**Kick-off: guarded 2.5-inch FPV quadcopter**

Flying clubs and school workshops want a small camera racer for sports halls. Learners hit walls, so the propellers need guards, and members must be able to mend the craft with hex keys and a soldering iron. We plan 50 a year.

What it must do:
- Fit a 210 x 210 mm compartment of the clubs' carrying case, propellers on.
- Weigh 330 g ready to fly.
- Lift at least twice its own weight, and hover for 4 minutes with a fifth of the charge left.
- Keep a flat wall off the blades from every side.
- Take 100 N on any corner, and 100 N pressing on the middle of its top, without lasting damage.
- Hold the battery against 21 N, and take 45 N on its plug.
- Let the camera look anywhere from level to 30 degrees up.
- Work in dry air up to 40 C.
- Let the battery be changed without tools, and knocked parts with hand tools.

What the clubs already own, and it must accept:
- Four-cell packs: 14.8 V, 650 mAh, 62 x 30 x 22 mm, 72 g, XT30 plug.
- 2.5-inch (63.5 mm) three-blade propellers.
- Video transmitter: 32.5 x 30.5 x 14.5 mm, 28 g, M2 threads 25.5 mm square in its top. Its camera is 20 mm wide with M2 side holes.
- Trade spares: motors with four M2 threads on a 12 mm circle, control boards with holes 25.5 mm square.

Money: aim for a works cost of 180 euros for frame and electronics, without motors and video. One-off spending on the whole job may not pass 2,000 euros.

We are a general product workshop. We mill, turn, cast in small lots, cut and fold sheet, print in several plastics and assemble circuit boards; moulders, foundries, carbon-sheet cutters and rubber suppliers are a phone call away.

The designer's answer:

**What the numbers ask for**

At 330 g the craft weighs 3.2 N, so the four rotors owe me at least 6.5 N. The pack and the video kit alone take over 100 g of that mass. The 100 N knocks are some thirty times the weight, so they size the structure; flying loads hardly count.

Four-cell voltage and a 2.5-inch propeller settle the motor. I take a 2004-size outrunner of 3150 rpm/V, 16 g, with the propeller straight on its shaft. It turns 14.8 x 3150 = 46,600 rpm unloaded. I estimate that the propeller pulls it down to 41,000 rpm at full throttle, takes 14 mN m and lifts 2.1 N. The motor gives 3.0 mN m an ampere, so it is good for 19 mN m at a steady 7 A and 34 at 12 A. On a full pack the propeller asks 18 mN m and lifts 2.7 N, still inside the steady rating. A 4500 rpm/V winding would give only 2.1 mN m an ampere. The same 14 mN m would then cost 6.6 A, and the propeller would run faster and ask for more, so it loses.

**Where the battery and the ribs go**

The pack could hang behind the frame, on its top or under its belly. Behind, it would start 71 mm from the centre and end at 133; with 91 mm to the front corners that makes 224 mm, too long for the case. Laid crosswise it would fit, but its middle, 86 mm out, would pull the balance 72 x 86 / 330 = 19 mm toward the tail and leave the rear rotors about 70% of the weight. On top, it would take the 100 N itself. So it goes under the belly, lengthwise on a rubber pad, held by a strap. With nothing below it the craft would land on its battery, and a crushed lithium pack can catch fire. So a printed foot under each motor reaches 6 mm below the pack and 4.5 below its strap. The four stand wider than the pack on every side, so a flat floor meets them or the guard first, however the craft is tilted. The feet and their longer screws cost 6 g.

The body is two long ribs and two cross ribs, upright loops 142 mm long, 50 high and 5.5 thick. Each pair stands 20 mm apart inside, which is the camera's width. The video unit is wider than that, so it passes through windows in the long ribs. Ribs set outside the unit would push every rotor about 5 mm further out and add frame for nothing.

The rotors stand on a 99 mm square. From blade tip to rib there is 49.5 - 31.75 - 15.5 = 2.25 mm, so the ribs are the guard's inner walls. A closed ring round each rotor would need another 4.5 mm wall there, and would make the craft heavier and some 9 mm wider.

**Two bands round the rotors**

One guard band cannot do the job. The motor stands low, where an arm can carry a rail; the blades turn about 14 mm above the motor's seat, and no arm can reach up past them except outside the guard. So I run two bands, each 6 mm high, at heights 9 and 24 above the ribs' underside. An arm holds the lower one at each corner. A bumper ties the upper one to it, and the ribs join both. The inner flats are 34.5 mm from the rotor's axis, 2.75 clear of the tips, and the outer faces lie 7.25 mm outside the tips.

For material I weigh polyurethane against nylon. A soft guard springs back from any knock, but it is several times less stiff, and with a 2.75 mm gap it would let blades touch at a fraction of the load. I choose PA12. Harder knocks than the brief's will bend it for good.

The frame has sixteen shapes in plastic. Even at 1,500 euros a mould that is 24,000 euros, 480 on each craft of the first year, against 2,000 allowed in all. So all sixteen are printed in nylon powder. That process needs no draft and gives nearly the same strength across the layers, which loops and lugs need. Most fits get 0.15 mm of play a side.

Nylon this stiff can't be threaded through closed ribs as one ring, so the bands are split behind the bumpers. The lower rails meet in a scarf under a 2 mm lip on the arm, with one screw in each. Above, the end rail runs on along the bumper and laps the side rail, and one of the bumper's screws pins the lap. At the nose the upper band stops at the ribs, to leave the camera its view.

**The core**

The motors need a stiff cross. I start from carbon sheet, and the piece keeps that name in the parts list, but I cut it from 2.28 mm 7075-T6 aluminium. Eight M2 screws end in this plate. Aluminium can be tapped; carbon would need eight nuts or inserts, some buried under the arms. That costs about 9 g. At 2.7 N of thrust the arm, 9 mm wide, sees 2.7 x 49.5 / (9 x 2.28² / 6) = 17 MPa where it leaves the hub's fillet, which is little for this alloy.

A printed arm, 3.22 thick, lies on each metal one. It seats the motor and runs on as a 7 mm spoke to the guard. If one arm takes the whole 100 N from the lower rails, about 2.1 mm above the spoke's middle, the spoke sees 4.4 + 17.4 = 22 MPa. I reckon with 48 MPa for the nylon in a knock.

The motor's four screws, M2 x 10, also hold its foot. With 100 N on the top each foot carries 25 N. The metal arm then sees 25 x 49.5 / (9 x 2.28² / 6) = 159 MPa and bends about 1.6 mm, so the pack stays off the floor. At 70 N a foot it would bend the whole 4.5 mm and see 446 MPa, just short of staying bent. I estimate that a level fall from 0.15 m does nearly that; a drop test must confirm it. A harder fall can still bring the pack to the floor, and a dented or swollen pack mustn't be charged again. This fire risk stays open: the pack needs a stiff skid beneath it, which isn't in the model yet. From the side a foot takes about 40 N at its tip.

The cross ribs drop into laps in the long ribs, so their lower bars must end beside the arms. Tabs on the belly plate, 7 x 4 mm, close those loops again with two screws at each end. At each top crossing one M2 x 12 screw goes through both ribs into the video unit.

**Board, plug and wires**

Flight controller and four speed controllers share one 36 mm board on the 25.5 mm pattern. It is turned 45 degrees, so each edge faces an arm and its three motor leads. It sits on rubber grommets over a tray that is only a rim, because the rotors' air must reach the transistors underneath. The firmware needs a dead time of 300 ns, to be checked with a scope.

The XT30 socket sits in a seat at the belly plate's tail. A shoulder takes the push of plugging; keys in its grip grooves take the pull. The plate is screwed to both long ribs beside it. Motor leads run along the arms under a tie each. The video harness has its spare length tied up behind the camera.

The camera hangs between two 3 mm cheeks of the long ribs. One screw a side is the pivot, and a second runs in an arc slot and clamps the tilt.

**Putting it together**

The long ribs' pegs go up into holes in the cross, then the belly plate is screwed on and the core is rigid. The video unit slides in from the side, and the cross ribs drop over it. Lower rails, arms, tray and board follow. The motors are screwed down, each with its foot, and soldered while the guard above is still open; only then come the remaining upper rails, bumpers, camera, antennas, propellers and battery. A bumper comes off with four screws. A lower rail is slow to change, as its arms have to come out first, and for that the upper rails, motors and board must come loose.

**Check against the brief**

- Case, 210 mm: met, 182 mm over the bumpers.
- Mass, 330 g: missed. Frame with feet 147, motors and propellers 69, electronics and video 55, screws, ties and strap 23, pack 72, leads and pad 10 make about 376 g. Carbon would win back only 9. The other 37 would have to come out of the frame, whose long ribs have almost no strength to spare, so before release the buyer must answer: may the craft weigh 376 g, and somewhat more with the skid and the stronger rails and ribs asked for here?
- Thrust: 4 x 2.1 / 3.69 = 2.3 times the weight by estimate; to be tested.
- Hover: at an estimated 7.2 A, 0.8 x 0.65 x 60 / 7.2 = 4.3 minutes; to be tested. Above 7.8 A it falls short, and then mass must come off.
- Wall off the blades: met, 7.25 mm at the sides; ribs, guard and feet keep off a ceiling or floor. But 100 N on the middle of one upper rail may bend it about 3 mm, and then a blade can touch. So the upper rails must grow thicker than 4.5 mm or stand further out before release.
- 100 N on a corner: 22 MPa in the spoke; to be tested. The upper rails and their laps take a share through the bumper, which has still to be worked out.
- 100 N on the top: to be tested first. I estimate 45 MPa at the long rib's lap, almost no margin to the 48 of a knock, and a steady press at 40 C allows less. The rib keeps only 2.5 mm there and must be made deeper before that test.
- Battery, 21 N, and plug, 45 N: to be tested; I expect about 15 MPa in the plate from the plug, and 21 x 25.5 / 4 / (31 x 1.4² / 6) = 13 MPa under the strap.
- Camera tilt: met, 0 to 35 degrees.
- Heat: I expect the board below 80 C in flight; to be tested. It relies on the rotors' air, so it shouldn't run long on the bench.
- Battery and repairs: met, strap and plug by hand, the rest with hex keys, cutters for the ties, a soldering iron for motors and board, and glue for a new belly plate.
- Cost: not costed, so neither the 180 euros nor the 2,000 is shown; a priced parts list and a list of one-off work must come first. Printing without tools, one bumper and one arm shape for all corners, and a flat laser-cut core serve it.
- Packs, video kit and spares: met; the hole patterns are 12 and 25.5 mm. The propellers fit only if they have a T-mount hub, which the buyer must confirm. A spare board's underside has 2.45 mm of room over the tray's rim.

design.py (build123d, millimetres) builds the pieces and their assembly, and ends with product, the parts list, where each made piece names the folder of its shop programs. Its other words: bodies: what moves as one, the first standing still; joins: how the copies of a body hold; joints: a tree, each at 0 in the pose drawn; holds_by: the pair that keeps a setting, or hand, or load; flexible: thin and springy; stops: copies that meet at the end of a range; cables: drawn only; order: each copy with the way it comes from, and how far; show: about six seconds of the product at work; in_place: wound, tied or threaded where it sits; yearly: how many are made in a year; spec: the ratings, loads, sizes and flows of such a product; drives: what moves each axis; balances: it walks, flies, swims or balances. Part 1 of 2:

FILE: design.py
"""HD One: a guarded 2.5-inch FPV quadcopter. Heights count from the underside of the ribs; the nose points to -y."""
import math

from build123d import *


# Screws and printed fits
M2, PILOT, CLEAR, PLAY = 2, 1.6, 2.3, 0.15
HEAD_ROOM, LEAD_IN = 3.7, 0.5

# Cage
STACK = 25.5  # the standard square hole pattern of control board and video unit
RIB_AT, RIB_T, RIB_H, RIB_END, BAND = STACK / 2, 5.5, 50, 71, 6
RIB_IN, RIB_OUT, RIB_BAY = RIB_AT - RIB_T / 2, RIB_AT + RIB_T / 2, RIB_END - BAND
BEVEL, RIB_ROUND, BLEND_W, BLEND_DEEP = 1.3, 2, 2.4, 1
WINDOW_TOP, LAP_Z = 43, 45.5  # at a crossing the cross rib keeps 4.5, and the long rib, which its hangers and shelf help, 2.5
PEG_D, PEG_H, PEG_Y = 2.7, 2, 6.5  # two pegs locate each long rib in the carbon cross
CUT_AT = 18  # where the cross rib's lower rail ends
HEEL = [(RIB_END - 6.5, 0), (RIB_END, 6.5)]
CROSS_OUTER = [*HEEL, (RIB_END, 35.5), (61.5, 45), (43.5, 45), (35, RIB_H)]
CROSS_INNER = [(62, BAND), (RIB_BAY, 9), (RIB_BAY, 32.7), (59, 38.7), (41, 38.7), (32.5, RIB_H - BAND), (RIB_OUT + 3, WINDOW_TOP)]
NOSE_OUTER = [*HEEL, (RIB_END, 36.3), (60, 47.3), (52.5, 47.3), (46.5, RIB_H)]
TAIL_OUTER = [*HEEL, (RIB_END, 35), (58, RIB_H)]
POST, SHELF_Z, STEP_H = 22, 25.7, 8
SILL = [(34.5, BAND), (37, STEP_H), (RIB_BAY, STEP_H)]
NOSE_INNER = [*SILL, (RIB_BAY, 31), (55.5, 40.5), (40, 40.5), (34, WINDOW_TOP), (POST, WINDOW_TOP), (POST, SHELF_Z)]
TAIL_INNER = [*SILL, (RIB_BAY, 32), (55, WINDOW_TOP), (POST, WINDOW_TOP), (POST, SHELF_Z)]
CHEEK, CHEEK_T = [(-43.5, 43), (-43.5, 35.5), (-47.5, 30.5), (-66.5, 30.5), (-66.5, 32), (-55.5, 43)], 3
CHEEK_STEP = (-51, 38.5, 16)  # the crease where the cheek leaves the rib: its middle and length
TAIL_SCREW_Y = 49

# Guards
MOTOR_AT = 49.5
MOTOR_R = MOTOR_AT * math.sqrt(2)  # 140 mm diagonal
GUARD_IN, RAIL_W, RAIL_H, RAIL_Z = 34.5, 4.5, 6, (9, 24)
GUARD_OUT = GUARD_IN + RAIL_W
BRIDGE_IN, BRIDGE_OUT, BRIDGE_WAIST = 60, 65.8, 8  # the notch leaves 5.2 of the rib behind each rail
ELBOW_RISE, ELBOW_RUN = 1.1, 6.5  # the elbow round each rib is filled to 3.8 thick, 2.25 clear of the blades
BUMPER_W, BUMPER_T, BUMPER_SCREW = 33.5, 2.7, 13.5
BUMPER_H, BUMPER_Z = RAIL_Z[1] + RAIL_H - RAIL_Z[0], (RAIL_Z[0] + RAIL_Z[1] + RAIL_H) / 2
LUG_W, LUG_DEEP, LUG_WALL, HEAD_SINK = 6.2, 2.1, 0.9, 0.9
GUSSET, GUSSET_FROM = 1.8, 9  # stiff rails need more hold for the bumper screws
RELIEF_L, RELIEF_W, RELIEF_DEEP, RELIEF_GAP = 28, 9, 0.6, 1
SPLICE_R, SPLICE_SCREW = MOTOR_R + GUARD_IN + RAIL_W / 2, 5.5

# Carbon cross and arms
CARBON_T, HUB_W, HUB_HOLE, ARM_W, PAD_D = 2.28, 37, 18, 9, 18  # 0.09 inch sheet
ARM_Z, MOTOR_Z, ARM_ROOT = BAND + CARBON_T, 11.5, 14.5
ARM_T = MOTOR_Z - ARM_Z
SPOKE_W, RAMP, FORK_L, FORK_W, LIP_T = 7, (83, 87), 6, 17, 2
STACK_R = STACK / math.sqrt(2)
MOTOR_PCD, SHAFT_ROOM = 12, 6  # 2004 motor base: 4 x M2 on a 12 mm circle
PEG_HOLES = [(Rot(0, 0, -45) * place).position for place in GridLocations(STACK, 2 * PEG_Y, 2, 2)]

# Motor, from its seat
BELL_D, BELL_Z, BELL_RIM, BELL_TOP, SHAFT_TOP = 24.5, 3.9, 8.6, 11.5, 17.2
STATOR_D, STATOR_Z, STATOR_H, TEETH, TOOTH_W, YOKE_D, SHOE_T = 20, 4.3, 4, 12, 1.2, 10.4, 0.7
POLES, MAGNET_T, AIR_GAP, TURNS = 14, 1.2, 0.2, 4
BASE_D, BASE_T, TUBE_D = 17, 2.5, 8
SHAFT_D, BEARING_D, BEARING_W, BEARING_Z = 3, 6, 2.5, (0.9, 5.8)
STUD_D, PROP_PCD, HUB_D, HUB_T = 1.5, 5, 8, 2.5  # T-mount propeller seat: 1.5 shaft, M2 holes 5 apart
PROP_D, PROP_PITCH, PROP_HUB_D, PROP_HUB_H = 63.5, 51, 9.5, 5
BLADE = [(3.5, 4.4, 1.4), (8, 6, 1.1), (15, 9, 0.9), (23, 10, 0.8), (29, 8, 0.6), (PROP_D / 2 - 0.1, 4.4, 0.5)]  # radius, chord, thickness
# Name, side in x and y, sense (1: anticlockwise from above), angle of the spokes
ROTORS = [("rear right", -1, 1, -1, 30), ("front right", -1, -1, 1, 7), ("front left", 1, -1, -1, 55), ("rear left", 1, 1, 1, 20)]

# Control board and its mount
TRAY_W, TRAY_RIM, TRAY_CORNER, TRAY_POST = 33, 1.5, 6.5, 5.4
TRAY_Z, TRAY_SEAT = (-1, 1.2), 2.3  # rim and grommet seats, from the top of the arms
GROMMET_D, GROMMET_NECK, GROMMET_LOW, GROMMET_HIGH, GROMMET_SQUEEZE = 4.8, 3, 1.6, 1.3, 0.25  # each flange is squeezed so much
BOARD_W, BOARD_T, BOARD_ROUND, BOARD_TURN = 36, 1.6, 5, 45
BOARD_Z = MOTOR_Z + TRAY_SEAT + GROMMET_LOW - GROMMET_SQUEEZE  # 2.45 over the tray's rim; the tallest part below is 1.45
BOARD_TOP = BOARD_Z + BOARD_T
PAD_AT, PHASE_PADS, SOCKET_AT = 15.8, (-0.2, 3.8, 7.8), -6.1  # along each edge: three motor pads and one socket
BATTERY_HOLE, BATTERY_PADS, RECEIVER_PADS = 2.5, (-4, -8), (-3.2, -4.8, -6.4, -8)
TONGUE_END, TONGUE_Y, TONGUE_ROUND, BATTERY_AT = 26, (1, 11), 1, 23.3  # the board's tongue, with the battery's pads and the current shunt
CAP_PAD_AT = 13  # the capacitor's pads lie in line with the battery's
SH_W, SH_L, SH_H = 8, 4.3, 2.9  # JST SH, six ways
USB_W, USB_L, USB_H = 7.5, 5, 2.5  # USB micro-B

# Video
VTX_W, VTX_L, VTX_H = 30.5, 32.5, 14.5
VTX_Z, VTX_ROOM = WINDOW_TOP - VTX_H, 1  # unscrewed, it drops so far and tilts out sideways under the cross ribs
CAMERA_W, CAMERA_H, CAMERA_BACK, CAMERA_FRONT, CAMERA_DROP = 2 * RIB_IN, 19.5, 11, 10.3, 5.2
HOOD_D, LENS_D, DOME_D, PIVOT = 19.6, 15, 8, (-57, 34)
TILT, TILT_MAX, GUIDE_R, GUIDE_ANGLE = 25, 35, 5, 22  # the second side screw runs in an arc about the first
HOLDER_Z, HOLDER_T, EAR_Y, HOOD_Y, HOOD_TOP = RAIL_Z[1] + RAIL_H + 0.3, 5, 46, 41, 45
ANTENNA_Y, ANTENNA_D, ANTENNA_H, STEM_D, STEM_L = 56.5, 13, 11.5, 4, 9.5
JAW_X, JAW_ROOT, SLIT, CLAMP_Y, HOOD_WALL = 4, 52, 1, 60.7, 2  # the clamp on the antenna's stem

# Belly and supply
BELLY_T, BELLY_W, BELLY_NOSE, BELLY_SINK = 4, 2 * (RIB_IN - PLAY), -31, 1.5
FLOOR_T, KERB_W, KERB_TOP = 2, 1.6, 2.5
TAB_W, TAB_END, TAB_SCREWS = 7, 35, (24.5, 31.5)
STRAP_W, STRAP_T, STRAP_SLOT = 12, 1.5, 2.6  # the slot takes straps up to 2.5 thick
PAD_W, PAD_L, PAD_T = 19, 56, 2
BATTERY_W, BATTERY_L, BATTERY_H = 30, 62, 22
BATTERY_Z = -BELLY_T - PAD_T - BATTERY_H
XT_W, XT_T, XT_Y, XT_Z, XT_H, XT_PLAY = 10.2, 5.2, 50, -5, 10, 0.1  # XT30
GRIP_Z, GRIP_H, GRIP_DEEP = 7.8, 1.6, 0.5  # the grip groove in its broad faces
SEAT_Y, SEAT_TOP, SHOULDER = (XT_Y - XT_T / 2 - 2, XT_Y + XT_T / 2 + XT_PLAY), 6.8, 1.2
EAR_SCREW_Y, KEEPER_T, KEEPER_SCREW = sum(SEAT_Y) / 2, 2.4, (7.5, 1)
CAP_D, CAP_L, CAP_AT = 8, 16, (3.5, 36, 5)
RX_W, RX_L, RX_H, RX_AT = 4, 18, 11, (-5.5, 35.5, FLOOR_T - BELLY_T)
FOOT_T, FOOT_W, FOOT_D, FOOT_Z = 2, 12.6, (7, 5), BATTERY_Z - STRAP_T - 4.5  # the arms can bend 4.5 before the strap meets the floor
LIFT = -FOOT_Z  # it stands on its feet

# Cable ties and leads
TIE_W, TIE_T, TIE_HEAD, ARM_TIE_R, LEAD_D = 2.5, 1, (5, 4.7, 3.6), 35, 1.4
NOSE_TIES, NOSE_TIE_Z, NOSE_TIE_TOP = (-33, -50), 3.2, 14.2
DIPOLE_D, DIPOLE_TIP, DIPOLE_TIES = 2, 6.5, (-53.5, -38)

CAMERA_HOLES = [(0, 0), (GUIDE_R * math.cos(math.radians(GUIDE_ANGLE)), GUIDE_R * math.sin(math.radians(GUIDE_ANGLE)))]
TAB_HOLES = [(side * x, y) for y in (-RIB_AT, RIB_AT) for side in (-1, 1) for x in TAB_SCREWS]
EAR_HOLES = [(-RIB_AT, EAR_SCREW_Y), (RIB_AT, EAR_SCREW_Y)]
UP = (Align.CENTER, Align.CENTER, Align.MIN)
DOWN = (Align.CENTER, Align.CENTER, Align.MAX)


def both_sides(right, left=None):
    """A closed outline from its two halves, each listed from the bottom up."""
    return [*right, *[(-u, z) for u, z in reversed(left or right)]]


def diagonal(out, across):
    """The point so far out along an arm from its motor, and so far across it toward +x."""
    return (MOTOR_AT + (out + across) / math.sqrt(2), MOTOR_AT + (out - across) / math.sqrt(2))


def blends(places, length, turn=0, faces=(-1, 1)):
    """V-grooves with round ends in a rib's faces: the bevel, where it turns into a notch."""
    with BuildPart() as grooves:
        for face in faces:
            with BuildSketch(Plane.XY.offset(face * RIB_T / 2)):
                with Locations(*places):
                    SlotOverall(length, BLEND_W, rotation=turn)
            extrude(amount=-face * BLEND_DEEP, taper=45)
    return grooves.part


def notch(width, depth):
    """Its mouth, with a lead-in, lies on y = 0 and its floor on y = depth."""
    half = width / 2 + PLAY
    with BuildSketch() as outline:
        Polygon(*both_sides([(half + LEAD_IN, -1), (half + LEAD_IN, 0), (half, LEAD_IN), (half, depth)]), align=None)
    return outline.sketch


def rib_blank(outer, inner):
    """A bevelled loop lying flat, with the notches and screw holes of the guard rails in both ends."""
    rail_notch = notch(RAIL_H, BRIDGE_OUT - RIB_BAY)
    rail_blends = blends([(side * BRIDGE_OUT, z + RAIL_H + PLAY) for side in (-1, 1) for z in RAIL_Z], 5)
    with BuildPart() as rib:
        with BuildSketch() as loop:
            Polygon(*outer, align=None)
            Polygon(*inner, align=None, mode=Mode.SUBTRACT)
            fillet(loop.vertices(), RIB_ROUND)
        extrude(amount=RIB_T / 2, both=True)
        chamfer(rib.faces().filter_by(Axis.Z).edges(), BEVEL)
        with BuildSketch():
            with Locations(*[Location((side * RIB_BAY, z + RAIL_H / 2), -side * 90) for side in (-1, 1) for z in RAIL_Z]):
                add(rail_notch)
        extrude(amount=RIB_T, both=True, mode=Mode.SUBTRACT)
        add(rail_blends, mode=Mode.SUBTRACT)
        with Locations(*[(side * RIB_END, z + RAIL_H / 2) for side in (-1, 1) for z in RAIL_Z]):
            Cylinder(CLEAR / 2, 2 * BAND, rotation=(0, 90, 0), mode=Mode.SUBTRACT)
    return rib.part


def make_cross_rib():
    """Its outer face up."""
    lap = notch(RIB_T, LAP_Z - WINDOW_TOP)
    lap_blends = blends([(x + side * (RIB_T / 2 + PLAY), LAP_Z - 1) for x in (-RIB_AT, RIB_AT) for side in (-1, 1)], BAND, 90)
    beside_arm = RIB_AT + ARM_W / math.sqrt(2) + 2 * PLAY
    with BuildPart() as crown:  # over a crossing the long rib's top runs on, which leaves a full section beside the screw
        Box(RIB_T, RIB_H - LAP_Z, RIB_T, align=(Align.CENTER, Align.MAX, Align.CENTER))
        chamfer(crown.edges().filter_by(Axis.Z).group_by(Axis.Y)[-1], BEVEL)
    with BuildPart() as rib:
        add(rib_blank(both_sides(CROSS_OUTER), both_sides(CROSS_INNER)))
        with Locations((-RIB_AT, RIB_H), (RIB_AT, RIB_H)):
            add(crown.part)
            Cylinder(CLEAR / 2, 3 * BAND, rotation=(90, 0, 0), mode=Mode.SUBTRACT)
        with BuildSketch():
            with Locations((-RIB_AT, WINDOW_TOP), (RIB_AT, WINDOW_TOP)):
                add(lap)
        extrude(amount=RIB_T, both=True, mode=Mode.SUBTRACT)
        add(lap_blends, mode=Mode.SUBTRACT)
        # A stiff loop can't be sprung over the long ribs: its lower rail ends beside the arms, and the belly plate closes it
        with BuildSketch(Plane.XZ):
            Polygon(*both_sides([(CUT_AT, -RIB_T), (CUT_AT, CUT_AT - beside_arm), (beside_arm + RIB_T, RIB_T)]), align=None)
        extrude(amount=2 * BAND, both=True, mode=Mode.SUBTRACT)
        with Locations(*[(side * x, 0) for side in (-1, 1) for x in TAB_SCREWS]):
            Cylinder(PILOT / 2, 2 * (BAND - 1), rotation=(90, 0, 0), mode=Mode.SUBTRACT)
    return rib.part


def make_left_rib():
    """Lying on its inner face, the tail toward +x."""
    lap = notch(RIB_T, RIB_H - LAP_Z)
    crease = blends([CHEEK_STEP[:2]], CHEEK_STEP[2], faces=[-1])
    with BuildPart() as cheek:  # the camera's
        with BuildSketch(Plane.XY.offset(-RIB_T / 2)):
            Polygon(*CHEEK, align=None)
        extrude(amount=CHEEK_T)
        chamfer(cheek.edges().group_by(Axis.Z)[0].sort_by(Axis.X)[-2:], 0.8)
    with BuildPart() as peg:
        Cylinder(PEG_D / 2, PEG_H, align=UP)
        chamfer(peg.edges().group_by(Axis.Z)[-1], LEAD_IN)
    with BuildPart() as rib:
        add(rib_blank(both_sides(TAIL_OUTER, NOSE_OUTER), both_sides(TAIL_INNER, NOSE_INNER)))
        add(cheek.part)
        add(crease, mode=Mode.SUBTRACT)
        with Locations((-PEG_Y, BAND), (PEG_Y, BAND)):
            add(peg.part, rotation=(-90, 0, 0))
        with BuildSketch():
            with Locations(PIVOT):
                Circle(CLEAR / 2)
            with BuildLine() as arc:
                CenterArc(PIVOT, GUIDE_R, GUIDE_ANGLE - 1, 2 - TILT_MAX)
            SlotArc(arc.wire(), CLEAR)
            with Locations((0, VTX_Z + (VTX_H - VTX_ROOM) / 2)):
                Rectangle(VTX_L + 2 * PLAY, VTX_H + VTX_ROOM)
            with Locations((-RIB_AT, RIB_H), (RIB_AT, RIB_H)):
                add(lap, rotation=180)
            with Locations(*[(y, NOSE_TIE_Z + TIE_T / 2) for y in NOSE_TIES]):
                Rectangle(TIE_W + 1, TIE_T + 0.6)
        extrude(amount=RIB_T, both=True, mode=Mode.SUBTRACT)
        with Locations(*[(y, z) for y in (-RIB_AT, RIB_AT) for z in (0, RIB_H)], (TAIL_SCREW_Y, RIB_H)):
            Cylinder(CLEAR / 2, 3 * BAND, rotation=(90, 0, 0), mode=Mode.SUBTRACT)
        with Locations((EAR_SCREW_Y, 0)):  # for the belly plate's ear
            Cylinder(PILOT / 2, 2 * (STEP_H - 1), rotation=(90, 0, 0), mode=Mode.SUBTRACT)
    return rib.part


def make_right_rib():
    with BuildPart() as rib:
        add(mirror(make_left_rib(), Plane.XY, mode=Mode.PRIVATE))
    return rib.part


def rail_half(end_rail, lower):
    """Half a guard rail, from the middle of its bridge on +x round the rotor on +y to the joint behind the bumper."""
    tan = math.tan(math.radians(22.5))
    neck = RIB_OUT + PLAY
    outer = (MOTOR_AT + GUARD_OUT, MOTOR_AT - GUARD_OUT * tan)
    inner = (MOTOR_AT + GUARD_IN, MOTOR_AT - GUARD_IN * tan)
    elbow = [(inner[0] - inner[1] + neck + ELBOW_RUN, neck + ELBOW_RUN), (BRIDGE_IN, neck + ELBOW_RISE)]
    lug, floor, tenon = BUMPER_W / 2 - LUG_W - PLAY, GUARD_OUT - LUG_DEEP, BUMPER_W / 2 - LUG_WALL - PLAY
    # Stiff rails can't be bent through the ribs, so they are joined behind each bumper
    if lower:  # a scarf, which the arm's lip splices
        scarf = RAIL_W / 2 * (-1 if end_rail else 1)
        joint = [(floor, lug), (GUARD_OUT, lug), (GUARD_OUT, PLAY / 2 + scarf), (GUARD_IN, PLAY / 2 - scarf)]
        tip = joint[2 if end_rail else 3]
    elif end_rail:  # it runs unbroken along the bumper, takes both its screws, and laps the side rail under the far lug
        joint = [(floor, tenon), (GUARD_OUT, tenon), (GUARD_OUT, -tenon), (floor, -tenon), (floor, PLAY - lug), (GUARD_IN, PLAY - lug + floor - GUARD_IN)]
        tip = joint[-1]
    else:  # the bumper's screw goes through the end rail into it
        joint = [(floor, lug), (GUARD_IN, lug - floor + GUARD_IN)]
        tip = joint[-1]
    with BuildPart() as rail:
        with BuildSketch() as plan:
            Polygon((BRIDGE_IN, 0), (RIB_BAY, 0), (RIB_BAY, BRIDGE_WAIST), (BRIDGE_OUT, BRIDGE_WAIST), (BRIDGE_OUT, neck),
                    (outer[0] - outer[1] + neck, neck), outer, diagonal(floor, GUARD_OUT * math.sqrt(2) - floor), *[diagonal(*corner) for corner in joint],
                    diagonal(GUARD_IN, GUSSET_FROM), diagonal(GUARD_IN - GUSSET, GUSSET_FROM + GUSSET),
                    diagonal(GUARD_IN - GUSSET, GUARD_IN * tan + GUSSET), inner, *elbow, align=None)
            for corner, radius in ((outer, 1.2), (inner, 1.2), (elbow[1], 1.2), ((BRIDGE_OUT, neck), 0.8), (diagonal(*tip), 0.3)):
                fillet(plan.vertices().sort_by_distance((*corner, 0))[0], radius)
        extrude(amount=RAIL_H)
        with Locations((BRIDGE_OUT, RIB_AT, RAIL_H / 2)):
            Cylinder(PILOT / 2, 12, rotation=(0, 90, 0), mode=Mode.SUBTRACT)
        with Locations(Plane((*diagonal(floor, BUMPER_SCREW), RAIL_H / 2), z_dir=(1, 1, 0))):
            Cylinder(PILOT / 2, 12, mode=Mode.SUBTRACT)
        if lower:  # for the arm's screw
            with Locations(diagonal(SPLICE_R - MOTOR_R, SPLICE_SCREW)):
                Cylinder(PILOT / 2, RAIL_H, align=UP, mode=Mode.SUBTRACT)
        elif end_rail:  # both ends of the flat go into the hollow lugs as tenons
            with Locations(Plane((*diagonal(floor, -BUMPER_SCREW), RAIL_H / 2), z_dir=(1, 1, 0))):
                Cylinder(CLEAR / 2, 12, mode=Mode.SUBTRACT)
            with Locations(*[Location((*diagonal(floor + LUG_DEEP, side * (lug + LUG_W / 2)), RAIL_H - LUG_WALL - PLAY), (0, 0, 45)) for side in (-1, 1)]):
                Box(2 * LUG_DEEP, LUG_W, RAIL_H, align=UP, mode=Mode.SUBTRACT)
    return rail.part


def rail(end_rail, lower):
    with BuildPart() as whole:
        add(rail_half(end_rail, lower))
        mirror(about=Plane.XZ)
    return whole.part


def make_lower_side_rail():
    return rail(False, True)


def make_lower_end_rail():
    return rail(True, True)


def make_upper_side_rail():
    return rail(False, False)


def make_tail_rail():
    return rail(True, False)


def make_nose_rail():
    """The left one. It stops at the camera bay."""
    with BuildPart() as stub:
        add(rail_half(True, False))
        split(bisect_by=Plane.XZ.offset(-RIB_IN - PLAY), keep=Keep.BOTTOM)
    return stub.part


def make_right_nose_rail():
    with BuildPart() as stub:
        add(mirror(make_nose_rail(), Plane.XZ, mode=Mode.PRIVATE))
    return stub.part


def make_bumper():
    """Its back on z = 0, its face up, its top toward +y."""
    eye = RELIEF_L / 2 - RELIEF_W / 2
    with BuildPart() as bumper:
        with BuildSketch():
            RectangleRounded(BUMPER_W, BUMPER_H, 1)
        extrude(amount=BUMPER_T)
        chamfer(bumper.edges().group_by(Axis.Z)[-1], 0.4)
        with BuildSketch():
            with GridLocations(BUMPER_W - LUG_W, BUMPER_H - RAIL_H, 2, 2):
                RectangleRounded(LUG_W, RAIL_H, 1)
        extrude(amount=-LUG_DEEP)
        with Locations((0, BUMPER_H / 2 - LUG_WALL - RAIL_H / 2)):  # the upper lugs are hollow for the rail's tenons
            Box(BUMPER_W - 2 * LUG_WALL, RAIL_H, LUG_DEEP, align=DOWN, mode=Mode.SUBTRACT)
        with BuildSketch(Plane.XY.offset(BUMPER_T)):  # oval relief: a button and a bar in a sunken field
            SlotOverall(RELIEF_L, RELIEF_W)
            with Locations((-eye, 0)):
                Circle(RELIEF_W / 2 - RELIEF_GAP, mode=Mode.SUBTRACT)
            with Locations(((RELIEF_W - RELIEF_GAP) / 2, 0)):
                SlotOverall(RELIEF_L - RELIEF_W - RELIEF_GAP, RELIEF_W - 2 * RELIEF_GAP, mode=Mode.SUBTRACT)
            with Locations((-eye, 0), (eye, 0)):
                Circle(1.2)
        extrude(amount=-RELIEF_DEEP, mode=Mode.SUBTRACT)
        with Locations((0, 0, BUMPER_T)):
            with GridLocations(2 * BUMPER_SCREW, BUMPER_H - RAIL_H, 2, 2):
                CounterBoreHole(CLEAR / 2, HEAD_ROOM / 2, HEAD_SINK)
    return bumper.part


def make_carbon_cross():
    """Arms along x and y; it is fitted turned by 45 degrees."""
    with BuildPart() as cross:
        with BuildSketch() as plate:
            RectangleRounded(HUB_W, HUB_W, BOARD_ROUND)
            with PolarLocations(MOTOR_R / 2, 4):
                Rectangle(MOTOR_R, ARM_W)
            with PolarLocations(MOTOR_R, 4):
                Circle(PAD_D / 2)
            fillet([v for v in plate.vertices() if abs(min(abs(v.X), abs(v.Y)) - ARM_W / 2) < 0.01], 2)
        extrude(amount=CARBON_T)
        Hole(HUB_HOLE / 2)
        with PolarLocations(STACK_R, 8):  # tapped for the belly's and the board's screws
            Hole(M2 / 2)
        with Locations(*PEG_HOLES):
            Hole(PEG_D / 2 + PLAY)
        with PolarLocations(MOTOR_R, 4):
            Hole(SHAFT_ROOM / 2)
            with PolarLocations(MOTOR_PCD / 2, 4, 45):
                Hole(CLEAR / 2)
    return cross.part


def make_arm():
    """Along +x from the craft's centre: a cover on the carbon, the motor's seat, and a spoke to the guard."""
    rail_in, rail_top = MOTOR_R + GUARD_IN - PLAY, RAIL_Z[0] + RAIL_H - ARM_Z
    with BuildPart() as arm:
        with BuildSketch():
            with Locations(((ARM_ROOT + MOTOR_R) / 2, 0)):
                RectangleRounded(MOTOR_R - ARM_ROOT, ARM_W, 1)
            with Locations((MOTOR_R, 0)):
                Circle(PAD_D / 2)
        extrude(amount=ARM_T)
        with BuildSketch(Plane.XZ):
            Polygon((MOTOR_R, 0), (rail_in, 0), (rail_in, rail_top), (RAMP[1], rail_top), (RAMP[0], ARM_T), (MOTOR_R, ARM_T), align=None)
        extrude(amount=SPOKE_W / 2, both=True)
        with BuildSketch():
            with Locations((rail_in - FORK_L / 2, 0)):
                RectangleRounded(FORK_L, FORK_W, 1.5)
        extrude(amount=rail_top)
        with BuildSketch(Plane.XY.offset(rail_top)):  # the lip that splices the two rails
            with Locations((rail_in + (RAIL_W - FORK_L) / 2, 0)):
                RectangleRounded(FORK_L + RAIL_W, FORK_W, 1.5)
        extrude(amount=LIP_T)
        with Locations((SPLICE_R, -SPLICE_SCREW), (SPLICE_R, SPLICE_SCREW)):
            Hole(CLEAR / 2)
        with Locations((STACK_R, 0)):  # the belly screw's tip locates the root
            Cylinder(CLEAR / 2, ARM_T - 1.2, align=UP, mode=Mode.SUBTRACT)
        with Locations((MOTOR_R, 0)):
            Hole(SHAFT_ROOM / 2)
            with PolarLocations(MOTOR_PCD / 2, 4, 45):
                Hole(CLEAR / 2)
    return arm.part


def make_foot():
    """Under a motor, its top on z = 0. The motor's screws go up through its flange, their heads beside the post."""
    with BuildPart() as foot:
        Cone(FOOT_D[1] / 2, FOOT_D[0] / 2, BAND - FOOT_Z, align=DOWN)
        fillet(foot.edges().group_by(Axis.Z)[0], 1)
        with BuildSketch():
            RectangleRounded(FOOT_W, FOOT_W, 2)
        extrude(amount=-FOOT_T)
        with PolarLocations(MOTOR_PCD / 2, 4, 45):
            Hole(CLEAR / 2)
    return foot.part


def make_board_tray():
    """Four grommet seats in a low, narrow rim, open under the transistors. The rim holds the arms' roots."""
    with BuildPart() as tray:
        with BuildSketch(Plane.XY.offset(TRAY_Z[0])):
            RectangleRounded(TRAY_W, TRAY_W, 3.5)
            for turn in (0, 90):
                RectangleRounded(TRAY_W - 2 * TRAY_RIM, TRAY_W - 2 * TRAY_CORNER, 1.5, rotation=turn, mode=Mode.SUBTRACT)
        extrude(amount=TRAY_Z[1] - TRAY_Z[0])
        with PolarLocations(TRAY_W / 2, 4):
            Box(TRAY_CORNER, ARM_W + 2 * PLAY, ARM_T, align=DOWN, mode=Mode.SUBTRACT)
        with Locations((0, 0, TRAY_SEAT)):
            with GridLocations(STACK, STACK, 2, 2):
                Cylinder(TRAY_POST / 2, TRAY_SEAT + ARM_T, align=DOWN)
                Hole(CLEAR / 2)
    return tray.part


def make_belly_plate():
    """Under the ribs: it closes the cross ribs' loops, and seats battery, socket, capacitor and receiver."""
    floor, seat_l = FLOOR_T - BELLY_T, SEAT_Y[1] - SEAT_Y[0]
    with BuildPart() as belly:
        with BuildSketch(Plane.XY.offset(-BELLY_T)):
            with Locations((0, (BELLY_NOSE + SEAT_Y[1]) / 2)):
                RectangleRounded(BELLY_W, SEAT_Y[1] - BELLY_NOSE, 3)
        extrude(amount=FLOOR_T)
        with BuildSketch():  # middle, tabs under the cross ribs, and ears under the long ribs' tails
            Rectangle(2 * RIB_OUT, STACK)
            with Locations((0, -RIB_AT), (0, RIB_AT)):
                SlotOverall(2 * TAB_END, TAB_W)
            with Locations((0, EAR_SCREW_Y)):
                RectangleRounded(2 * RIB_OUT + 1, seat_l, 2)
        extrude(amount=-BELLY_T)
        with BuildSketch(Plane.XZ.offset(-SEAT_Y[0])) as kerbs:  # they stiffen the floor and space the long ribs
            with Locations(*[(side * (BELLY_W - KERB_W) / 2, (floor + KERB_TOP) / 2) for side in (-1, 1)]):
                Rectangle(KERB_W, KERB_TOP - floor)
            chamfer(kerbs.vertices().group_by(Axis.Y)[-1], LEAD_IN)
        extrude(amount=SEAT_Y[0] - BELLY_NOSE - 3)
        with BuildSketch(Plane.XY.offset(-STRAP_SLOT)):  # the strap's slot, flared at both mouths
            half = STRAP_W / 2 + 0.5
            Polygon(*both_sides([(RIB_OUT - 2, -half), (RIB_OUT, -half - 1), (RIB_OUT, half + 1), (RIB_OUT - 2, half)]), align=None)
        extrude(amount=STRAP_SLOT + KERB_TOP, mode=Mode.SUBTRACT)
        chamfer([edge for edge in belly.edges().filter_by(Axis.Y) if abs(edge.center().Z + STRAP_SLOT) < 0.01], LEAD_IN)
        with Locations(*[(CAP_AT[0], CAP_AT[1] + side * CAP_L / 4, floor) for side in (-1, 1)]):  # the capacitor's saddles
            Box(CAP_D + 2, 3, CAP_AT[2] - floor - 1.5, align=UP)
        with Locations(CAP_AT):
            Cylinder(CAP_D / 2 + 0.05, CAP_L, rotation=(90, 0, 0), mode=Mode.SUBTRACT)
        with Locations((0, EAR_SCREW_Y)):  # the socket slides in from behind, under a shoulder that takes the push of plugging
            Box(BELLY_W, seat_l, SEAT_TOP, align=UP)
        with Locations((0, XT_Y, XT_Z)):
            Box(XT_W + 2 * XT_PLAY, XT_T + 2 * XT_PLAY, XT_H, align=UP, mode=Mode.SUBTRACT)
            with Locations((0, SHOULDER)):
                Box(XT_W - 2 * SHOULDER, XT_T, 2 * XT_H, align=UP, mode=Mode.SUBTRACT)
            with Locations((0, -XT_T / 2 - XT_PLAY, GRIP_Z)):  # a key in its grip groove takes the pull
                Box(XT_W - 2 * SHOULDER, 2 * GRIP_DEEP, GRIP_H - 2 * PLAY)
        with Locations(*[(side * KEEPER_SCREW[0], EAR_SCREW_Y, KEEPER_SCREW[1]) for side in (-1, 1)]):
            with Locations((0, 1)):
                Cylinder(PILOT / 2, seat_l, rotation=(90, 0, 0), mode=Mode.SUBTRACT)
        with Locations(*TAB_HOLES, *EAR_HOLES):
            Hole(CLEAR / 2)
        with Locations((0, 0, -BELLY_T)):
            with GridLocations(STACK, STACK, 2, 2):
                Cylinder(CLEAR / 2, BELLY_T, align=UP, mode=Mode.SUBTRACT)
                Cylinder(HEAD_ROOM / 2, BELLY_SINK, align=UP, mode=Mode.SUBTRACT)  # the heads keep off the battery
    return belly.part


def make_socket_keeper():
    """Shuts the socket's seat from behind; its front lies on y = 0"""
    with BuildPart() as keeper:
        with BuildSketch(Plane.XZ):
            with Locations((0, (SEAT_TOP - BELLY_T) / 2)):
                RectangleRounded(BELLY_W, SEAT_TOP + BELLY_T, 1)
            with Locations(*[(side * KEEPER_SCREW[0], KEEPER_SCREW[1]) for side in (-1, 1)]):
                Circle(CLEAR / 2, mode=Mode.SUBTRACT)
        extrude(amount=-KEEPER_T)
        with Locations((0, 0, XT_Z + GRIP_Z)):  # key
            Box(XT_W - 2 * SHOULDER, 2 * GRIP_DEEP, GRIP_H - 2 * PLAY)
    return keeper.part


def make_tail_holder():
    """Its ears fill the tail corners of the long ribs' windows; a jaw in its floor clamps the antenna's stem."""
    height, (slope_foot, slope_top) = WINDOW_TOP - HOLDER_Z, TAIL_INNER[3:5]
    with BuildPart() as holder:
        with BuildSketch(Plane.YZ):
            Polygon((EAR_Y, 0), (slope_foot[0] - 0.6, 0), (slope_foot[0] - 0.6, slope_foot[1] - HOLDER_Z), (slope_top[0] - 0.6, height), (EAR_Y, height), align=None)
        extrude(amount=RIB_OUT - 0.5, both=True)
        with Locations((0, ANTENNA_Y, HOLDER_T)):
            Box(2 * RIB_IN - 1, 30, height, align=UP, mode=Mode.SUBTRACT)
        with BuildSketch(Plane.XZ.offset(-HOOD_Y)):  # arch that shields the antenna from the front
            with Locations((0, (HOOD_TOP - HOLDER_Z) / 2)):
                arch = Rectangle(2 * RIB_IN - 4, HOOD_TOP - HOLDER_Z)
            fillet(arch.vertices().group_by(Axis.Y)[-1], 6)
        extrude(amount=HOOD_Y - TAIL_SCREW_Y)
        with BuildSketch(Plane.XZ.offset(-HOOD_Y - HOOD_WALL)):  # hollow from behind
            with Locations((0, (HOOD_TOP - HOLDER_Z - HOOD_WALL + HOLDER_T) / 2)):
                hollow = Rectangle(2 * (RIB_IN - 2 - HOOD_WALL), HOOD_TOP - HOLDER_Z - HOOD_WALL - HOLDER_T)
            fillet(hollow.vertices().group_by(Axis.Y)[-1], 6 - HOOD_WALL)
        extrude(amount=HOOD_Y - TAIL_SCREW_Y, mode=Mode.SUBTRACT)
        with BuildSketch():
            with Locations((0, ANTENNA_Y)):
                Circle(STEM_D / 2 + 0.05)
                Rectangle(SLIT, RIB_IN, align=(Align.CENTER, Align.MIN))
            with Locations((JAW_X, JAW_ROOT)):  # frees the jaw
                Rectangle(2 * SLIT, RIB_OUT, align=Align.MIN)
            with Locations((JAW_X, CLAMP_Y - HEAD_ROOM / 2 - LEAD_IN)):  # the way in for its screw
                Rectangle(RIB_OUT, RIB_IN, align=Align.MIN)
        extrude(amount=height, mode=Mode.SUBTRACT)
        with Locations((0, ANTENNA_Y, HOLDER_T)):
            Cone(STEM_D / 2, STEM_D / 2 + LEAD_IN, LEAD_IN, align=DOWN, mode=Mode.SUBTRACT)
        with Locations(Plane((0, CLAMP_Y, HOLDER_T / 2), z_dir=(1, 0, 0))):
            Cylinder(CLEAR / 2, JAW_X, align=UP, mode=Mode.SUBTRACT)
            Cylinder(PILOT / 2, 7, align=DOWN, mode=Mode.SUBTRACT)
        with Locations((-RIB_AT, TAIL_SCREW_Y, height), (RIB_AT, TAIL_SCREW_Y, height)):
            Hole(PILOT / 2, 7)
    return holder.part


def make_battery_pad():
    with BuildPart() as pad:
        with BuildSketch():
            RectangleRounded(PAD_W, PAD_L, 3)
        extrude(amount=PAD_T)
    return pad.part


def make_control_board():
    with BuildPart() as board:
        with BuildSketch() as plan:
            RectangleRounded(BOARD_W, BOARD_W, BOARD_ROUND)
            with Locations((0, TONGUE_Y[0])):
                Rectangle(TONGUE_END, TONGUE_Y[1] - TONGUE_Y[0], align=Align.MIN)
            fillet([v for v in plan.vertices() if min(abs(v.Y - y) for y in TONGUE_Y) < 0.01], TONGUE_ROUND)
        extrude(amount=BOARD_T)
        with GridLocations(STACK, STACK, 2, 2):
            Hole(GROMMET_NECK / 2)
        with Locations(*[(BATTERY_AT, -w) for w in BATTERY_PADS]):
            Hole(BATTERY_HOLE / 2)
    return board.part


# Bought: the 2004 motor, in its parts
def make_motor_base():
    with BuildPart() as base:
        with BuildSketch():
            Circle(BASE_D / 2)
            with PolarLocations(BASE_D / 2 + 0.5, 4):
                Circle(3.4, mode=Mode.SUBTRACT)
        extrude(amount=BASE_T)
        Cylinder(TUBE_D / 2, STATOR_Z + STATOR_H, align=UP)
        Cylinder(TUBE_D / 2 + 0.5, STATOR_Z, align=UP)
        Hole(BEARING_D / 2 - 0.5)
        Cylinder(BEARING_D / 2, BEARING_Z[0] + BEARING_W, align=UP, mode=Mode.SUBTRACT)
        with Locations((0, 0, BEARING_Z[1])):
            Cylinder(BEARING_D / 2, BEARING_W, align=UP, mode=Mode.SUBTRACT)
        with PolarLocations(MOTOR_PCD / 2, 4, 45):
            Hole(M2 / 2)
    return base.part


def make_motor_stator():
    with BuildPart() as stator:
        with BuildSketch(Plane.XY.offset(STATOR_Z)):
            Circle(STATOR_D / 2)
            Circle(STATOR_D / 2 - SHOE_T, mode=Mode.SUBTRACT)
            with PolarLocations(STATOR_D / 2, TEETH, 180 / TEETH):
                Rectangle(3, 1.1, mode=Mode.SUBTRACT)
            with PolarLocations((STATOR_D - SHOE_T) / 4, TEETH):
                Rectangle((STATOR_D - SHOE_T) / 2, TOOTH_W)
            Circle(YOKE_D / 2)
            Circle(TUBE_D / 2, mode=Mode.SUBTRACT)
        extrude(amount=STATOR_H)
    return stator.part


def make_motor_winding():
    """Twelve coils, each wider toward the rim, and the ring of their connections below."""
    start, step = YOKE_D / 2 + 0.1, (STATOR_D / 2 - SHOE_T - YOKE_D / 2 - 0.4) / TURNS
    with BuildPart() as coil:
        for turn in range(TURNS):
            r = start + turn * step
            width = 2 * r * math.tan(math.pi / TEETH) - 0.2
            with BuildSketch(Plane((r, 0, STATOR_Z + STATOR_H / 2), (0, 1, 0), (1, 0, 0))):
                RectangleRounded(width, STATOR_H + 1.7 + 0.25 * turn, 0.4 * width)
            extrude(amount=step)
        with Locations((0, 0, STATOR_Z + STATOR_H / 2)):
            Box(STATOR_D, TOOTH_W, STATOR_H, mode=Mode.SUBTRACT)
    with BuildPart() as winding:
        with PolarLocations(0, TEETH):
            add(coil.part)
        with BuildSketch(Plane.XY.offset(STATOR_Z - 1.2)):
            Circle(start + 0.7)
            Circle(start + 0.2, mode=Mode.SUBTRACT)
        extrude(amount=0.7)
    return winding.part


def make_bearing_outer():
    with BuildPart() as ring:
        Cylinder(BEARING_D / 2, BEARING_W, align=UP)
        Hole(2.05)
        with Locations((0, 0, 0), (0, 0, BEARING_W)):
            Cylinder(2.6, 0.3, mode=Mode.SUBTRACT)  # shields
    return ring.part


def make_bearing_inner():
    with BuildPart() as ring:
        Cylinder(2, BEARING_W, align=UP)
        Hole(SHAFT_D / 2)
    return ring.part


def make_motor_bell():
    r, ring_in = BELL_D / 2, STATOR_D / 2 + AIR_GAP
    with BuildPart() as bell:
        with BuildSketch(Plane.XZ):  # rim
            Polygon((ring_in, BELL_RIM), (r, BELL_RIM), (r, 9.9), (r - 0.6, 10.7), (ring_in + 0.6, 10.7), (ring_in, 9.9), align=None)
        revolve(axis=Axis.Z)
        with BuildSketch(mode=Mode.PRIVATE) as petal:
            with BuildLine():
                ThreePointArc((2, 1.4), (6.2, 2.3), (r - 0.8, 0.5))
                Line((r - 0.8, 0.5), (r - 0.8, -0.5))
                ThreePointArc((r - 0.8, -0.5), (6.2, -2.3), (2, -1.4))
                Line((2, -1.4), (2, 1.4))
            make_face()
        with BuildSketch(Plane.XY.offset(BELL_TOP)):
            with PolarLocations(0, 4):
                add(petal.sketch)
        extrude(amount=-1.4)
        with Locations((0, 0, BELL_TOP)):
            Cylinder(HUB_D / 2, HUB_T, align=DOWN)
            Cylinder(2, BELL_TOP - BEARING_Z[1] - BEARING_W, align=DOWN)  # bears on the upper inner ring
        Hole(STUD_D / 2)
        Cylinder(SHAFT_D / 2, BELL_TOP - HUB_T, align=UP, mode=Mode.SUBTRACT)
        with Locations((0, 0, BELL_TOP)):
            with PolarLocations(PROP_PCD / 2, 4, 45):
                Hole(M2 / 2, HUB_T)
    return bell.part


def make_flux_ring():
    with BuildPart() as ring:
        with BuildSketch(Plane.XY.offset(BELL_Z)):
            Circle(BELL_D / 2)
            Circle(STATOR_D / 2 + AIR_GAP + MAGNET_T, mode=Mode.SUBTRACT)
        extrude(amount=BELL_RIM - BELL_Z)
    return ring.part


def make_motor_magnets():
    """Fourteen arc magnets on their bed of adhesive."""
    bore = STATOR_D / 2 + AIR_GAP
    with BuildPart() as magnets:
        with BuildSketch(Plane.XY.offset(STATOR_Z)):
            Circle(bore + MAGNET_T)
            Circle(bore, mode=Mode.SUBTRACT)
            with PolarLocations(bore, POLES):
                Rectangle(2 * MAGNET_T - 0.4, 0.8, mode=Mode.SUBTRACT)
        extrude(amount=BELL_RIM - STATOR_Z)
    return magnets.part


def make_motor_shaft():
    r, s, shoulder = SHAFT_D / 2, STUD_D / 2, BELL_TOP - HUB_T
    with BuildPart() as shaft:
        with BuildSketch(Plane.XZ):
            Polygon((0, 0), (r, 0), (r, BEARING_Z[0] - 0.4), (1.15, BEARING_Z[0] - 0.4), (1.15, BEARING_Z[0]), (r, BEARING_Z[0]), (r, shoulder),
                    (s, shoulder), (s, SHAFT_TOP - 0.2), (s - 0.2, SHAFT_TOP), (0, SHAFT_TOP), align=None)
        revolve(axis=Axis.Z)
    return shaft.part


def make_shaft_clip():
    with BuildPart() as clip:
        with BuildSketch(Plane.XY.offset(BEARING_Z[0])):
            Circle(2.3)
            Circle(1.15, mode=Mode.SUBTRACT)
            with Locations((2, 0)):
                Rectangle(4, 1.8, mode=Mode.SUBTRACT)
        extrude(amount=-0.4)
    return clip.part


# Bought: propellers, video, radio and supply
def propeller(sense):
    with BuildPart() as blade:
        for r, chord, thick in BLADE:
            angle = math.degrees(math.atan(PROP_PITCH / (2 * math.pi * max(r, 9))))
            with BuildSketch(Plane((r, 0, PROP_HUB_H / 2), (0, 1, 0), (1, 0, 0))):
                Ellipse(chord / 2, thick / 2, rotation=sense * angle)
        loft()
    with BuildPart() as prop:
        Cylinder(PROP_HUB_D / 2, PROP_HUB_H, align=UP)
        with PolarLocations(0, 3, 90):
            add(blade.part)
        Hole(STUD_D / 2 + 0.02)
        with PolarLocations(PROP_PCD / 2, 2):
            Hole(M2 / 2 + 0.05)
    return prop.part


def make_clockwise_propeller():
    return propeller(-1)


def make_anticlockwise_propeller():
    return propeller(1)


def make_video_unit():
    with BuildPart() as unit:
        with BuildSketch():
            RectangleRounded(VTX_W, VTX_L, 1)
        extrude(amount=VTX_H)
        chamfer(unit.faces().filter_by(Axis.Z).edges(), 0.4)
        for way, half in (((1, 0, 0), VTX_W), ((-1, 0, 0), VTX_W), ((0, -1, 0), VTX_L)):  # slanted cooling grooves
            with BuildSketch(Plane(Vector(way) * half / 2 + (0, 0, VTX_H / 2), Vector(0, 0, 1).cross(Vector(way)), way)):
                with GridLocations(2.2, 5.4, 8, 2):
                    SlotOverall(6, 0.8, rotation=50)
            extrude(amount=-0.4, mode=Mode.SUBTRACT)
        with Locations((0, 0, VTX_H)):
            with GridLocations(STACK, STACK, 2, 2):
                Hole(M2 / 2, 5.5)
    return unit.part


def make_camera():
    """Looking along -y, its pivot on the x axis."""
    with BuildPart() as camera:
        with Locations((0, (CAMERA_BACK - 3) / 2, -CAMERA_DROP)):
            Box(CAMERA_W, CAMERA_BACK + 3, CAMERA_H)
        fillet(camera.edges().filter_by(Axis.Y), 1.4)
        chamfer(camera.faces().filter_by(Axis.Y).edges(), 0.6)
        front = Plane((0, -CAMERA_FRONT, -CAMERA_DROP), (1, 0, 0), (0, -1, 0))
        with BuildSketch(Plane((0, -CAMERA_FRONT, -CAMERA_DROP), (1, 0, 0), (0, 0, 1))):  # barrel, hood and filter ring
            Polygon((0, 2.4), (DOME_D / 2, 2.4), (LENS_D / 2 - 1, 1.4), (LENS_D / 2 - 0.6, 0.3), (LENS_D / 2, 0.3), (LENS_D / 2, 0.8), (LENS_D / 2 + 0.4, 0.8), (LENS_D / 2 + 0.4, 0),
                    (HOOD_D / 2 - 0.8, 0), (HOOD_D / 2, 0.8), (HOOD_D / 2, 4.5), (HOOD_D / 2 - 1.3, 5.5), (HOOD_D / 2 - 1.3, 8), (0, 8), align=None)
        revolve(axis=Axis(front.origin, front.z_dir))
        with Locations(*[(side * CAMERA_W / 2, y, z) for side in (-1, 1) for y, z in CAMERA_HOLES]):
            Cylinder(M2 / 2, 8, rotation=(0, 90, 0), mode=Mode.SUBTRACT)
    return camera.part


def make_camera_lens():
    with BuildPart() as lens:
        with BuildSketch(Plane((0, -CAMERA_FRONT, -CAMERA_DROP), (1, 0, 0), (0, 0, 1))):
            with BuildLine():
                Polyline((0, 0.8), (0, 2.4), (DOME_D / 2, 2.4), (DOME_D / 2, 2.1))
                TangentArc((0, 0.8), (DOME_D / 2, 2.1), tangent=(1, 0))
            make_face()
        revolve(axis=Axis((0, 0, -CAMERA_DROP), (0, 1, 0)))
    return lens.part


def make_video_antenna():
    with BuildPart() as antenna:
        Cylinder(ANTENNA_D / 2, ANTENNA_H, align=UP)
        fillet(antenna.edges().group_by(Axis.Z)[-1], 2)
        with PolarLocations(ANTENNA_D / 2 + 0.7, 8):
            Cylinder(1, ANTENNA_H, align=UP, mode=Mode.SUBTRACT)
        Cylinder(STEM_D / 2, STEM_L, align=DOWN)
    return antenna.part


def rounded_block(x, y, z, radius):
    with BuildPart() as block:
        Box(x, y, z, align=UP)
        fillet(block.edges(), radius)
    return block.part


def make_battery():
    return rounded_block(BATTERY_W, BATTERY_L, BATTERY_H, 2)


def make_receiver():
    return rounded_block(RX_W, RX_L, RX_H, 0.8)


def make_receiver_antenna():
    """Its soft ends follow the guard round two corners."""
    half, tip = (GUARD_IN + RAIL_W / 2) * math.tan(math.radians(22.5)), DIPOLE_TIP / math.sqrt(2)
    with BuildPart() as dipole:
        with BuildLine() as wire:
            FilletPolyline((-half - tip, -tip), (-half, 0), (half, 0), (half + tip, -tip), radius=4)
        with BuildSketch(Plane(wire.line @ 0, z_dir=wire.line % 0)):
            Circle(DIPOLE_D / 2)
        sweep(path=wire.line)
        Box(5, DIPOLE_D + 1, DIPOLE_D)
    return dipole.part


def make_capacitor():
    with BuildPart() as can:
        Cylinder(CAP_D / 2, CAP_L)
        fillet(can.edges().filter_by(GeomType.CIRCLE), 0.5)
    return can.part


def make_power_socket():
    """XT30, male, its mouth down."""
    with BuildPart() as socket:
        with BuildSketch():
            RectangleRounded(XT_W, XT_T, 0.8)
        extrude(amount=XT_H)
        Box(XT_W - 1.4, XT_T - 1.4, 6, align=UP, mode=Mode.SUBTRACT)
        with Locations((-2.5, 0, 1), (2.5, 0, 1)):
            Cylinder(1, XT_H + 1, align=UP)
        with Locations((0, -XT_T / 2, GRIP_Z), (0, XT_T / 2, GRIP_Z)):
            Box(XT_W, 2 * GRIP_DEEP, GRIP_H, mode=Mode.SUBTRACT)
    return socket.part


def make_battery_plug():
    """XT30, female."""
    with BuildPart() as plug:
        with BuildSketch():
            RectangleRounded(XT_W, XT_T, 0.8)
        extrude(amount=-7)
        Box(XT_W - 1.5, XT_T - 1.5, 5.8, align=UP)
        with Locations((-2.5, 0, 0.5), (2.5, 0, 0.5)):
            Cylinder(1, 6, align=UP, mode=Mode.SUBTRACT)
    return plug.part


def make_video_socket():
    """Its mouth on x = 0, facing -x."""
    with BuildPart() as socket:
        with Locations((SH_L / 2, 0)):
            Box(SH_L, SH_W, SH_H, align=UP)
        with Locations((0, 0, SH_H / 2)):
            Box(6, SH_W - 1, SH_H - 1, mode=Mode.SUBTRACT)
    return socket.part


def make_video_plug():
    with BuildPart() as plug:
        with Locations((1.5, 0, SH_H / 2)):
            Box(3, SH_W - 0.94, SH_H - 1)  # its friction ribs grip the socket's sides
        with Locations((-0.75, 0, SH_H / 2)):
            Box(1.5, SH_W, SH_H - 0.4)
    return plug.part

def make_usb_socket():
    with BuildPart() as socket:
        with BuildSketch(Plane.YZ):
            with Locations((0, USB_H / 2)):
                RectangleRounded(USB_W, USB_H, 0.8)
        extrude(amount=USB_L)
        with BuildSketch(Plane.YZ):
            with Locations((0, USB_H / 2)):
                RectangleRounded(USB_W - 0.6, USB_H - 0.6, 0.5)
                Rectangle(5, 0.6, mode=Mode.SUBTRACT)
        extrude(amount=USB_L - 1.2, mode=Mode.SUBTRACT)
    return socket.part


# Bought: ties, strap, grommets and screws
def band(width, height, corner, breadth, thick, head=None, head_z=0):
    """A strap closed round an opening of width (x) by height, which stands on z = 0; its head or buckle is on -x."""
    with BuildPart() as strap:
        with BuildSketch(Plane.XZ):
            with Locations((0, height / 2)):
                RectangleRounded(width + 2 * thick, height + 2 * thick, corner + thick)
                RectangleRounded(width, height, corner, mode=Mode.SUBTRACT)
        extrude(amount=breadth / 2, both=True)
        with Locations((-width / 2 - head[2] / 2 - thick / 2, 0, head_z)):
            add(Rot(0, 90, 0) * Pos(0, 0, -head[2] / 2) * rounded_block(*head, 0.5))
    return strap.part


def make_arm_tie():
    return band(ARM_W + LEAD_D + 0.3, CARBON_T + ARM_T, 0.1, TIE_W, TIE_T, TIE_HEAD, 1)


def make_antenna_tie():
    with BuildPart() as tie:
        add(band(RAIL_H + DIPOLE_D, RAIL_W, 0.1, TIE_W, TIE_T, TIE_HEAD, RAIL_W / 2), rotation=(0, 90, 0))
    return tie.part


def make_harness_tie():
    with BuildPart() as tie:
        with BuildSketch(Plane.XZ):
            for grow, mode in ((TIE_T, Mode.ADD), (0, Mode.SUBTRACT)):
                with BuildSketch(mode=Mode.PRIVATE) as loop:
                    with Locations((0, (NOSE_TIE_TOP + NOSE_TIE_Z + TIE_T) / 2)):
                        Rectangle(2 * (RIB_OUT + grow), NOSE_TIE_TOP - NOSE_TIE_Z - TIE_T + 2 * grow)
                    fillet(loop.vertices().group_by(Axis.Y)[-1], 6 + grow)
                add(loop.sketch, mode=mode)
        extrude(amount=TIE_W / 2, both=True)
        with Locations((RIB_OUT + TIE_HEAD[2] / 2 + TIE_T / 2, 0, NOSE_TIE_Z - 0.5)):
            add(rounded_block(*TIE_HEAD[::-1], 0.5))
    return tie.part


def make_battery_strap():
    return band(2 * RIB_OUT, -STRAP_SLOT - BATTERY_Z, 0.1, STRAP_W, STRAP_T, (12, STRAP_W + 4, 2), BATTERY_H / 2 + 4)


def make_grommet():
    with BuildPart() as grommet:
        Cylinder(GROMMET_D / 2, GROMMET_LOW, align=DOWN)
        with Locations((0, 0, BOARD_T)):
            Cylinder(GROMMET_D / 2, GROMMET_HIGH, align=UP)
        fillet(grommet.edges().filter_by(GeomType.CIRCLE), 0.4)
        Cylinder(GROMMET_NECK / 2, BOARD_T, align=UP)
        Hole(M2 / 2)
    return grommet.part


def screw(length, head=(3.8, 2), dome=0.2, point=0.25):
    with BuildPart() as body:
        Cylinder(head[0] / 2, head[1], align=UP)
        fillet(body.edges().group_by(Axis.Z)[-1], dome)
        Cylinder(M2 / 2, length, align=DOWN)
        chamfer(body.edges().group_by(Axis.Z)[0], point)
        with BuildSketch(Plane.XY.offset(head[1])):
            RegularPolygon(0.75, 6, major_radius=False)
        extrude(amount=-head[1] * 0.55, mode=Mode.SUBTRACT)
    return body.part


def tapping_screw(length):
    return screw(length, (3.4, 1.8), 0.5, 0.6)


def button_screw(length):
    return screw(length, (3.4, 1.2), 0.75)


# Places
def at(x=0, y=0, z=0, turn=0):
    return Location((x, y, z + LIFT), (0, 0, turn))


FLIP, OUTWARD = Rot(180, 0, 0), Rot(0, 90, 0)  # a screw's head down, or toward +x
QUARTERS = (0, 90, 180, 270)
CORNERS = [(x, y) for _, x, y, _, _ in ROTORS]
ARMS = [at(turn=math.degrees(math.atan2(y, x))) for x, y in CORNERS]
MOTORS = [arm * Pos(MOTOR_R, 0, MOTOR_Z) for arm in ARMS]
BELLS = [at(x * MOTOR_AT, y * MOTOR_AT, MOTOR_Z, turn) for _, x, y, _, turn in ROTORS]
PROPS = [bell * Location((0, 0, BELL_TOP), (0, 0, 45)) for bell in BELLS]
BUMPERS = [arm * Plane((MOTOR_R + GUARD_OUT, 0, BUMPER_Z), (0, 1, 0), (1, 0, 0)).location for arm in ARMS]
BOARD = at(z=BOARD_Z, turn=BOARD_TURN)
EDGES = [arm * Location((0, 0, BOARD_TOP), (0, 0, 180)) for arm in ARMS]  # the board's edge toward each arm lies on -x
CAMERA = at(0, *PIVOT) * Rot(-TILT, 0, 0)
LEAD_SIDE = (1, -1, -1, -1)  # the side of each arm that its leads run on, away from the plugs
DIPOLE_Y = MOTOR_AT + GUARD_IN + RAIL_W / 2
GROMMETS = [BOARD * place for place in GridLocations(STACK, STACK, 2, 2)]


def long_rib_place(side):
    return at(side * RIB_AT) * Plane.YZ.location


if __name__ == "__main__":
    cross_rib, lower_side, lower_end, upper_side = make_cross_rib(), make_lower_side_rail(), make_lower_end_rail(), make_upper_side_rail()
    bumper, arm, foot, grommet, arm_tie, harness_tie, antenna_tie = make_bumper(), make_arm(), make_foot(), make_grommet(), make_arm_tie(), make_harness_tie(), make_antenna_tie()
    base, stator, winding, outer, inner = make_motor_base(), make_motor_stator(), make_motor_winding(), make_bearing_outer(), make_bearing_inner()
    bell, ring, magnets, shaft, clip = make_motor_bell(), make_flux_ring(), make_motor_magnets(), make_motor_shaft(), make_shaft_clip()
    clockwise, anticlockwise = make_clockwise_propeller(), make_anticlockwise_propeller()
    tap8, tap10, tap12 = tapping_screw(8), tapping_screw(10), tapping_screw(12)
    cap10, cap12, button6, button7, button12 = screw(10), screw(12), button_screw(6), button_screw(7), button_screw(12)
    assembly = Compound(children=[
        at(z=BAND, turn=45) * make_carbon_cross(),  # Carbon cross-1
        long_rib_place(1) * make_left_rib(),  # Left rib-1
        long_rib_place(-1) * make_right_rib(),  # Right rib-1
        *[at(turn=turn) * Pos(0, -RIB_AT) * Plane.XZ.location * cross_rib for turn in (0, 180)],  # Cross rib
        *[at(z=RAIL_Z[0], turn=turn) * lower_end for turn in (-90, 90)],  # Lower end rail
        *[at(z=RAIL_Z[0], turn=turn) * lower_side for turn in (0, 180)],  # Lower side rail
        *[at(z=RAIL_Z[1], turn=turn) * upper_side for turn in (0, 180)],  # Upper side rail
        at(z=RAIL_Z[1], turn=90) * make_tail_rail(),  # Tail rail-1
        at(z=RAIL_Z[1], turn=-90) * make_nose_rail(),  # Nose rail-1
        at(z=RAIL_Z[1], turn=-90) * make_right_nose_rail(),  # Right nose rail-1
        *[place * bumper for place in BUMPERS],  # Bumper
        *[place * Pos(0, 0, ARM_Z) * arm for place in ARMS],  # Arm
        *[place * Pos(0, 0, BAND - MOTOR_Z) * foot for place in MOTORS],  # Foot
        at(z=MOTOR_Z, turn=BOARD_TURN) * make_board_tray(),  # Board tray-1
        at() * make_belly_plate(),  # Belly plate-1
        at(y=SEAT_Y[1]) * make_socket_keeper(),  # Socket keeper-1
        at(z=HOLDER_Z) * make_tail_holder(),  # Tail holder-1
        at(z=-BELLY_T - PAD_T) * make_battery_pad(),  # Battery pad-1
        BOARD * make_control_board(),  # Control board-1
        *[place * grommet for place in GROMMETS],  # Grommet
        EDGES[1] * Pos(-BOARD_W / 2, SOCKET_AT) * make_video_socket(),  # Video socket-1
        EDGES[1] * Pos(-BOARD_W / 2, SOCKET_AT) * make_video_plug(),  # Video plug-1
        EDGES[2] * Pos(-BOARD_W / 2, SOCKET_AT) * make_usb_socket(),  # USB socket-1
        *[place * base for place in MOTORS],  # Motor base
        *[place * stator for place in MOTORS],  # Motor stator
        *[place * winding for place in MOTORS],  # Motor winding
        *[place * Pos(0, 0, z) * outer for place in MOTORS for z in BEARING_Z],  # Bearing outer ring
        *[place * Pos(0, 0, z) * inner for place in BELLS for z in BEARING_Z],  # Bearing inner ring
        *[place * bell for place in BELLS],  # Motor bell
        *[place * ring for place in BELLS],  # Flux ring
        *[place * magnets for place in BELLS],  # Motor magnets
        *[place * shaft for place in BELLS],  # Motor shaft
        *[place * clip for place in BELLS],  # Shaft clip
        *[place * clockwise for place in PROPS[0::2]],  # Clockwise propeller
        *[place * anticlockwise for place in PROPS[1::2]],  # Anticlockwise propeller
        at(z=VTX_Z) * make_video_unit(),  # Video unit-1
        CAMERA * make_camera(),  # Camera-1
        CAMERA * make_camera_lens(),  # Camera lens-1
        at(0, ANTENNA_Y, HOLDER_Z + HOLDER_T) * make_video_antenna(),  # Video antenna-1
        at(*RX_AT) * make_receiver(),  # Receiver-1
        at(-MOTOR_AT, DIPOLE_Y, RAIL_Z[0] + RAIL_H + DIPOLE_D / 2) * make_receiver_antenna(),  # Receiver antenna-1
        at(*CAP_AT) * Rot(90, 0, 0) * make_capacitor(),  # Capacitor-1
        at(0, XT_Y, XT_Z) * make_power_socket(),  # Power socket-1
        at(0, XT_Y, XT_Z) * make_battery_plug(),  # Battery plug-1
        at(z=BATTERY_Z) * make_battery(),  # Battery-1
        at(z=BATTERY_Z) * make_battery_strap(),  # Battery strap-1
        *[place * Location((ARM_TIE_R, side * (LEAD_D + 0.3) / 2, BAND), (0, 0, side * 90)) * arm_tie for place, side in zip(ARMS, LEAD_SIDE)],  # Arm tie
        *[at(y=y) * harness_tie for y in NOSE_TIES],  # Harness tie
        *[at(x, DIPOLE_Y - RAIL_W / 2, RAIL_Z[0] + (RAIL_H + DIPOLE_D) / 2, 90) * Rot(180 * k, 0, 0) * antenna_tie for k, x in enumerate(DIPOLE_TIES)],  # Antenna tie
        *[at(x * RIB_AT, y * RIB_AT, RIB_H) * button12 for x, y in CORNERS],  # Crossing screw
        *[at(turn=turn) * Pos(RIB_END, y, z + RAIL_H / 2) * OUTWARD * tap10 for z in RAIL_Z for turn in QUARTERS for y in (-RIB_AT, RIB_AT)],  # Rail screw
        *[place * Pos(SPLICE_R, y, RAIL_Z[0] + RAIL_H + LIP_T) * tap8 for place in ARMS for y in (-SPLICE_SCREW, SPLICE_SCREW)],  # Splice screw
        *[place * Pos(0, 0, BUMPER_T - HEAD_SINK) * hole * tap8 for place in BUMPERS for hole in GridLocations(2 * BUMPER_SCREW, BUMPER_H - RAIL_H, 2, 2)],  # Bumper screw
        *[at(x * RIB_AT, y * RIB_AT, BELLY_SINK - BELLY_T) * FLIP * button12 for x, y in CORNERS],  # Belly screw
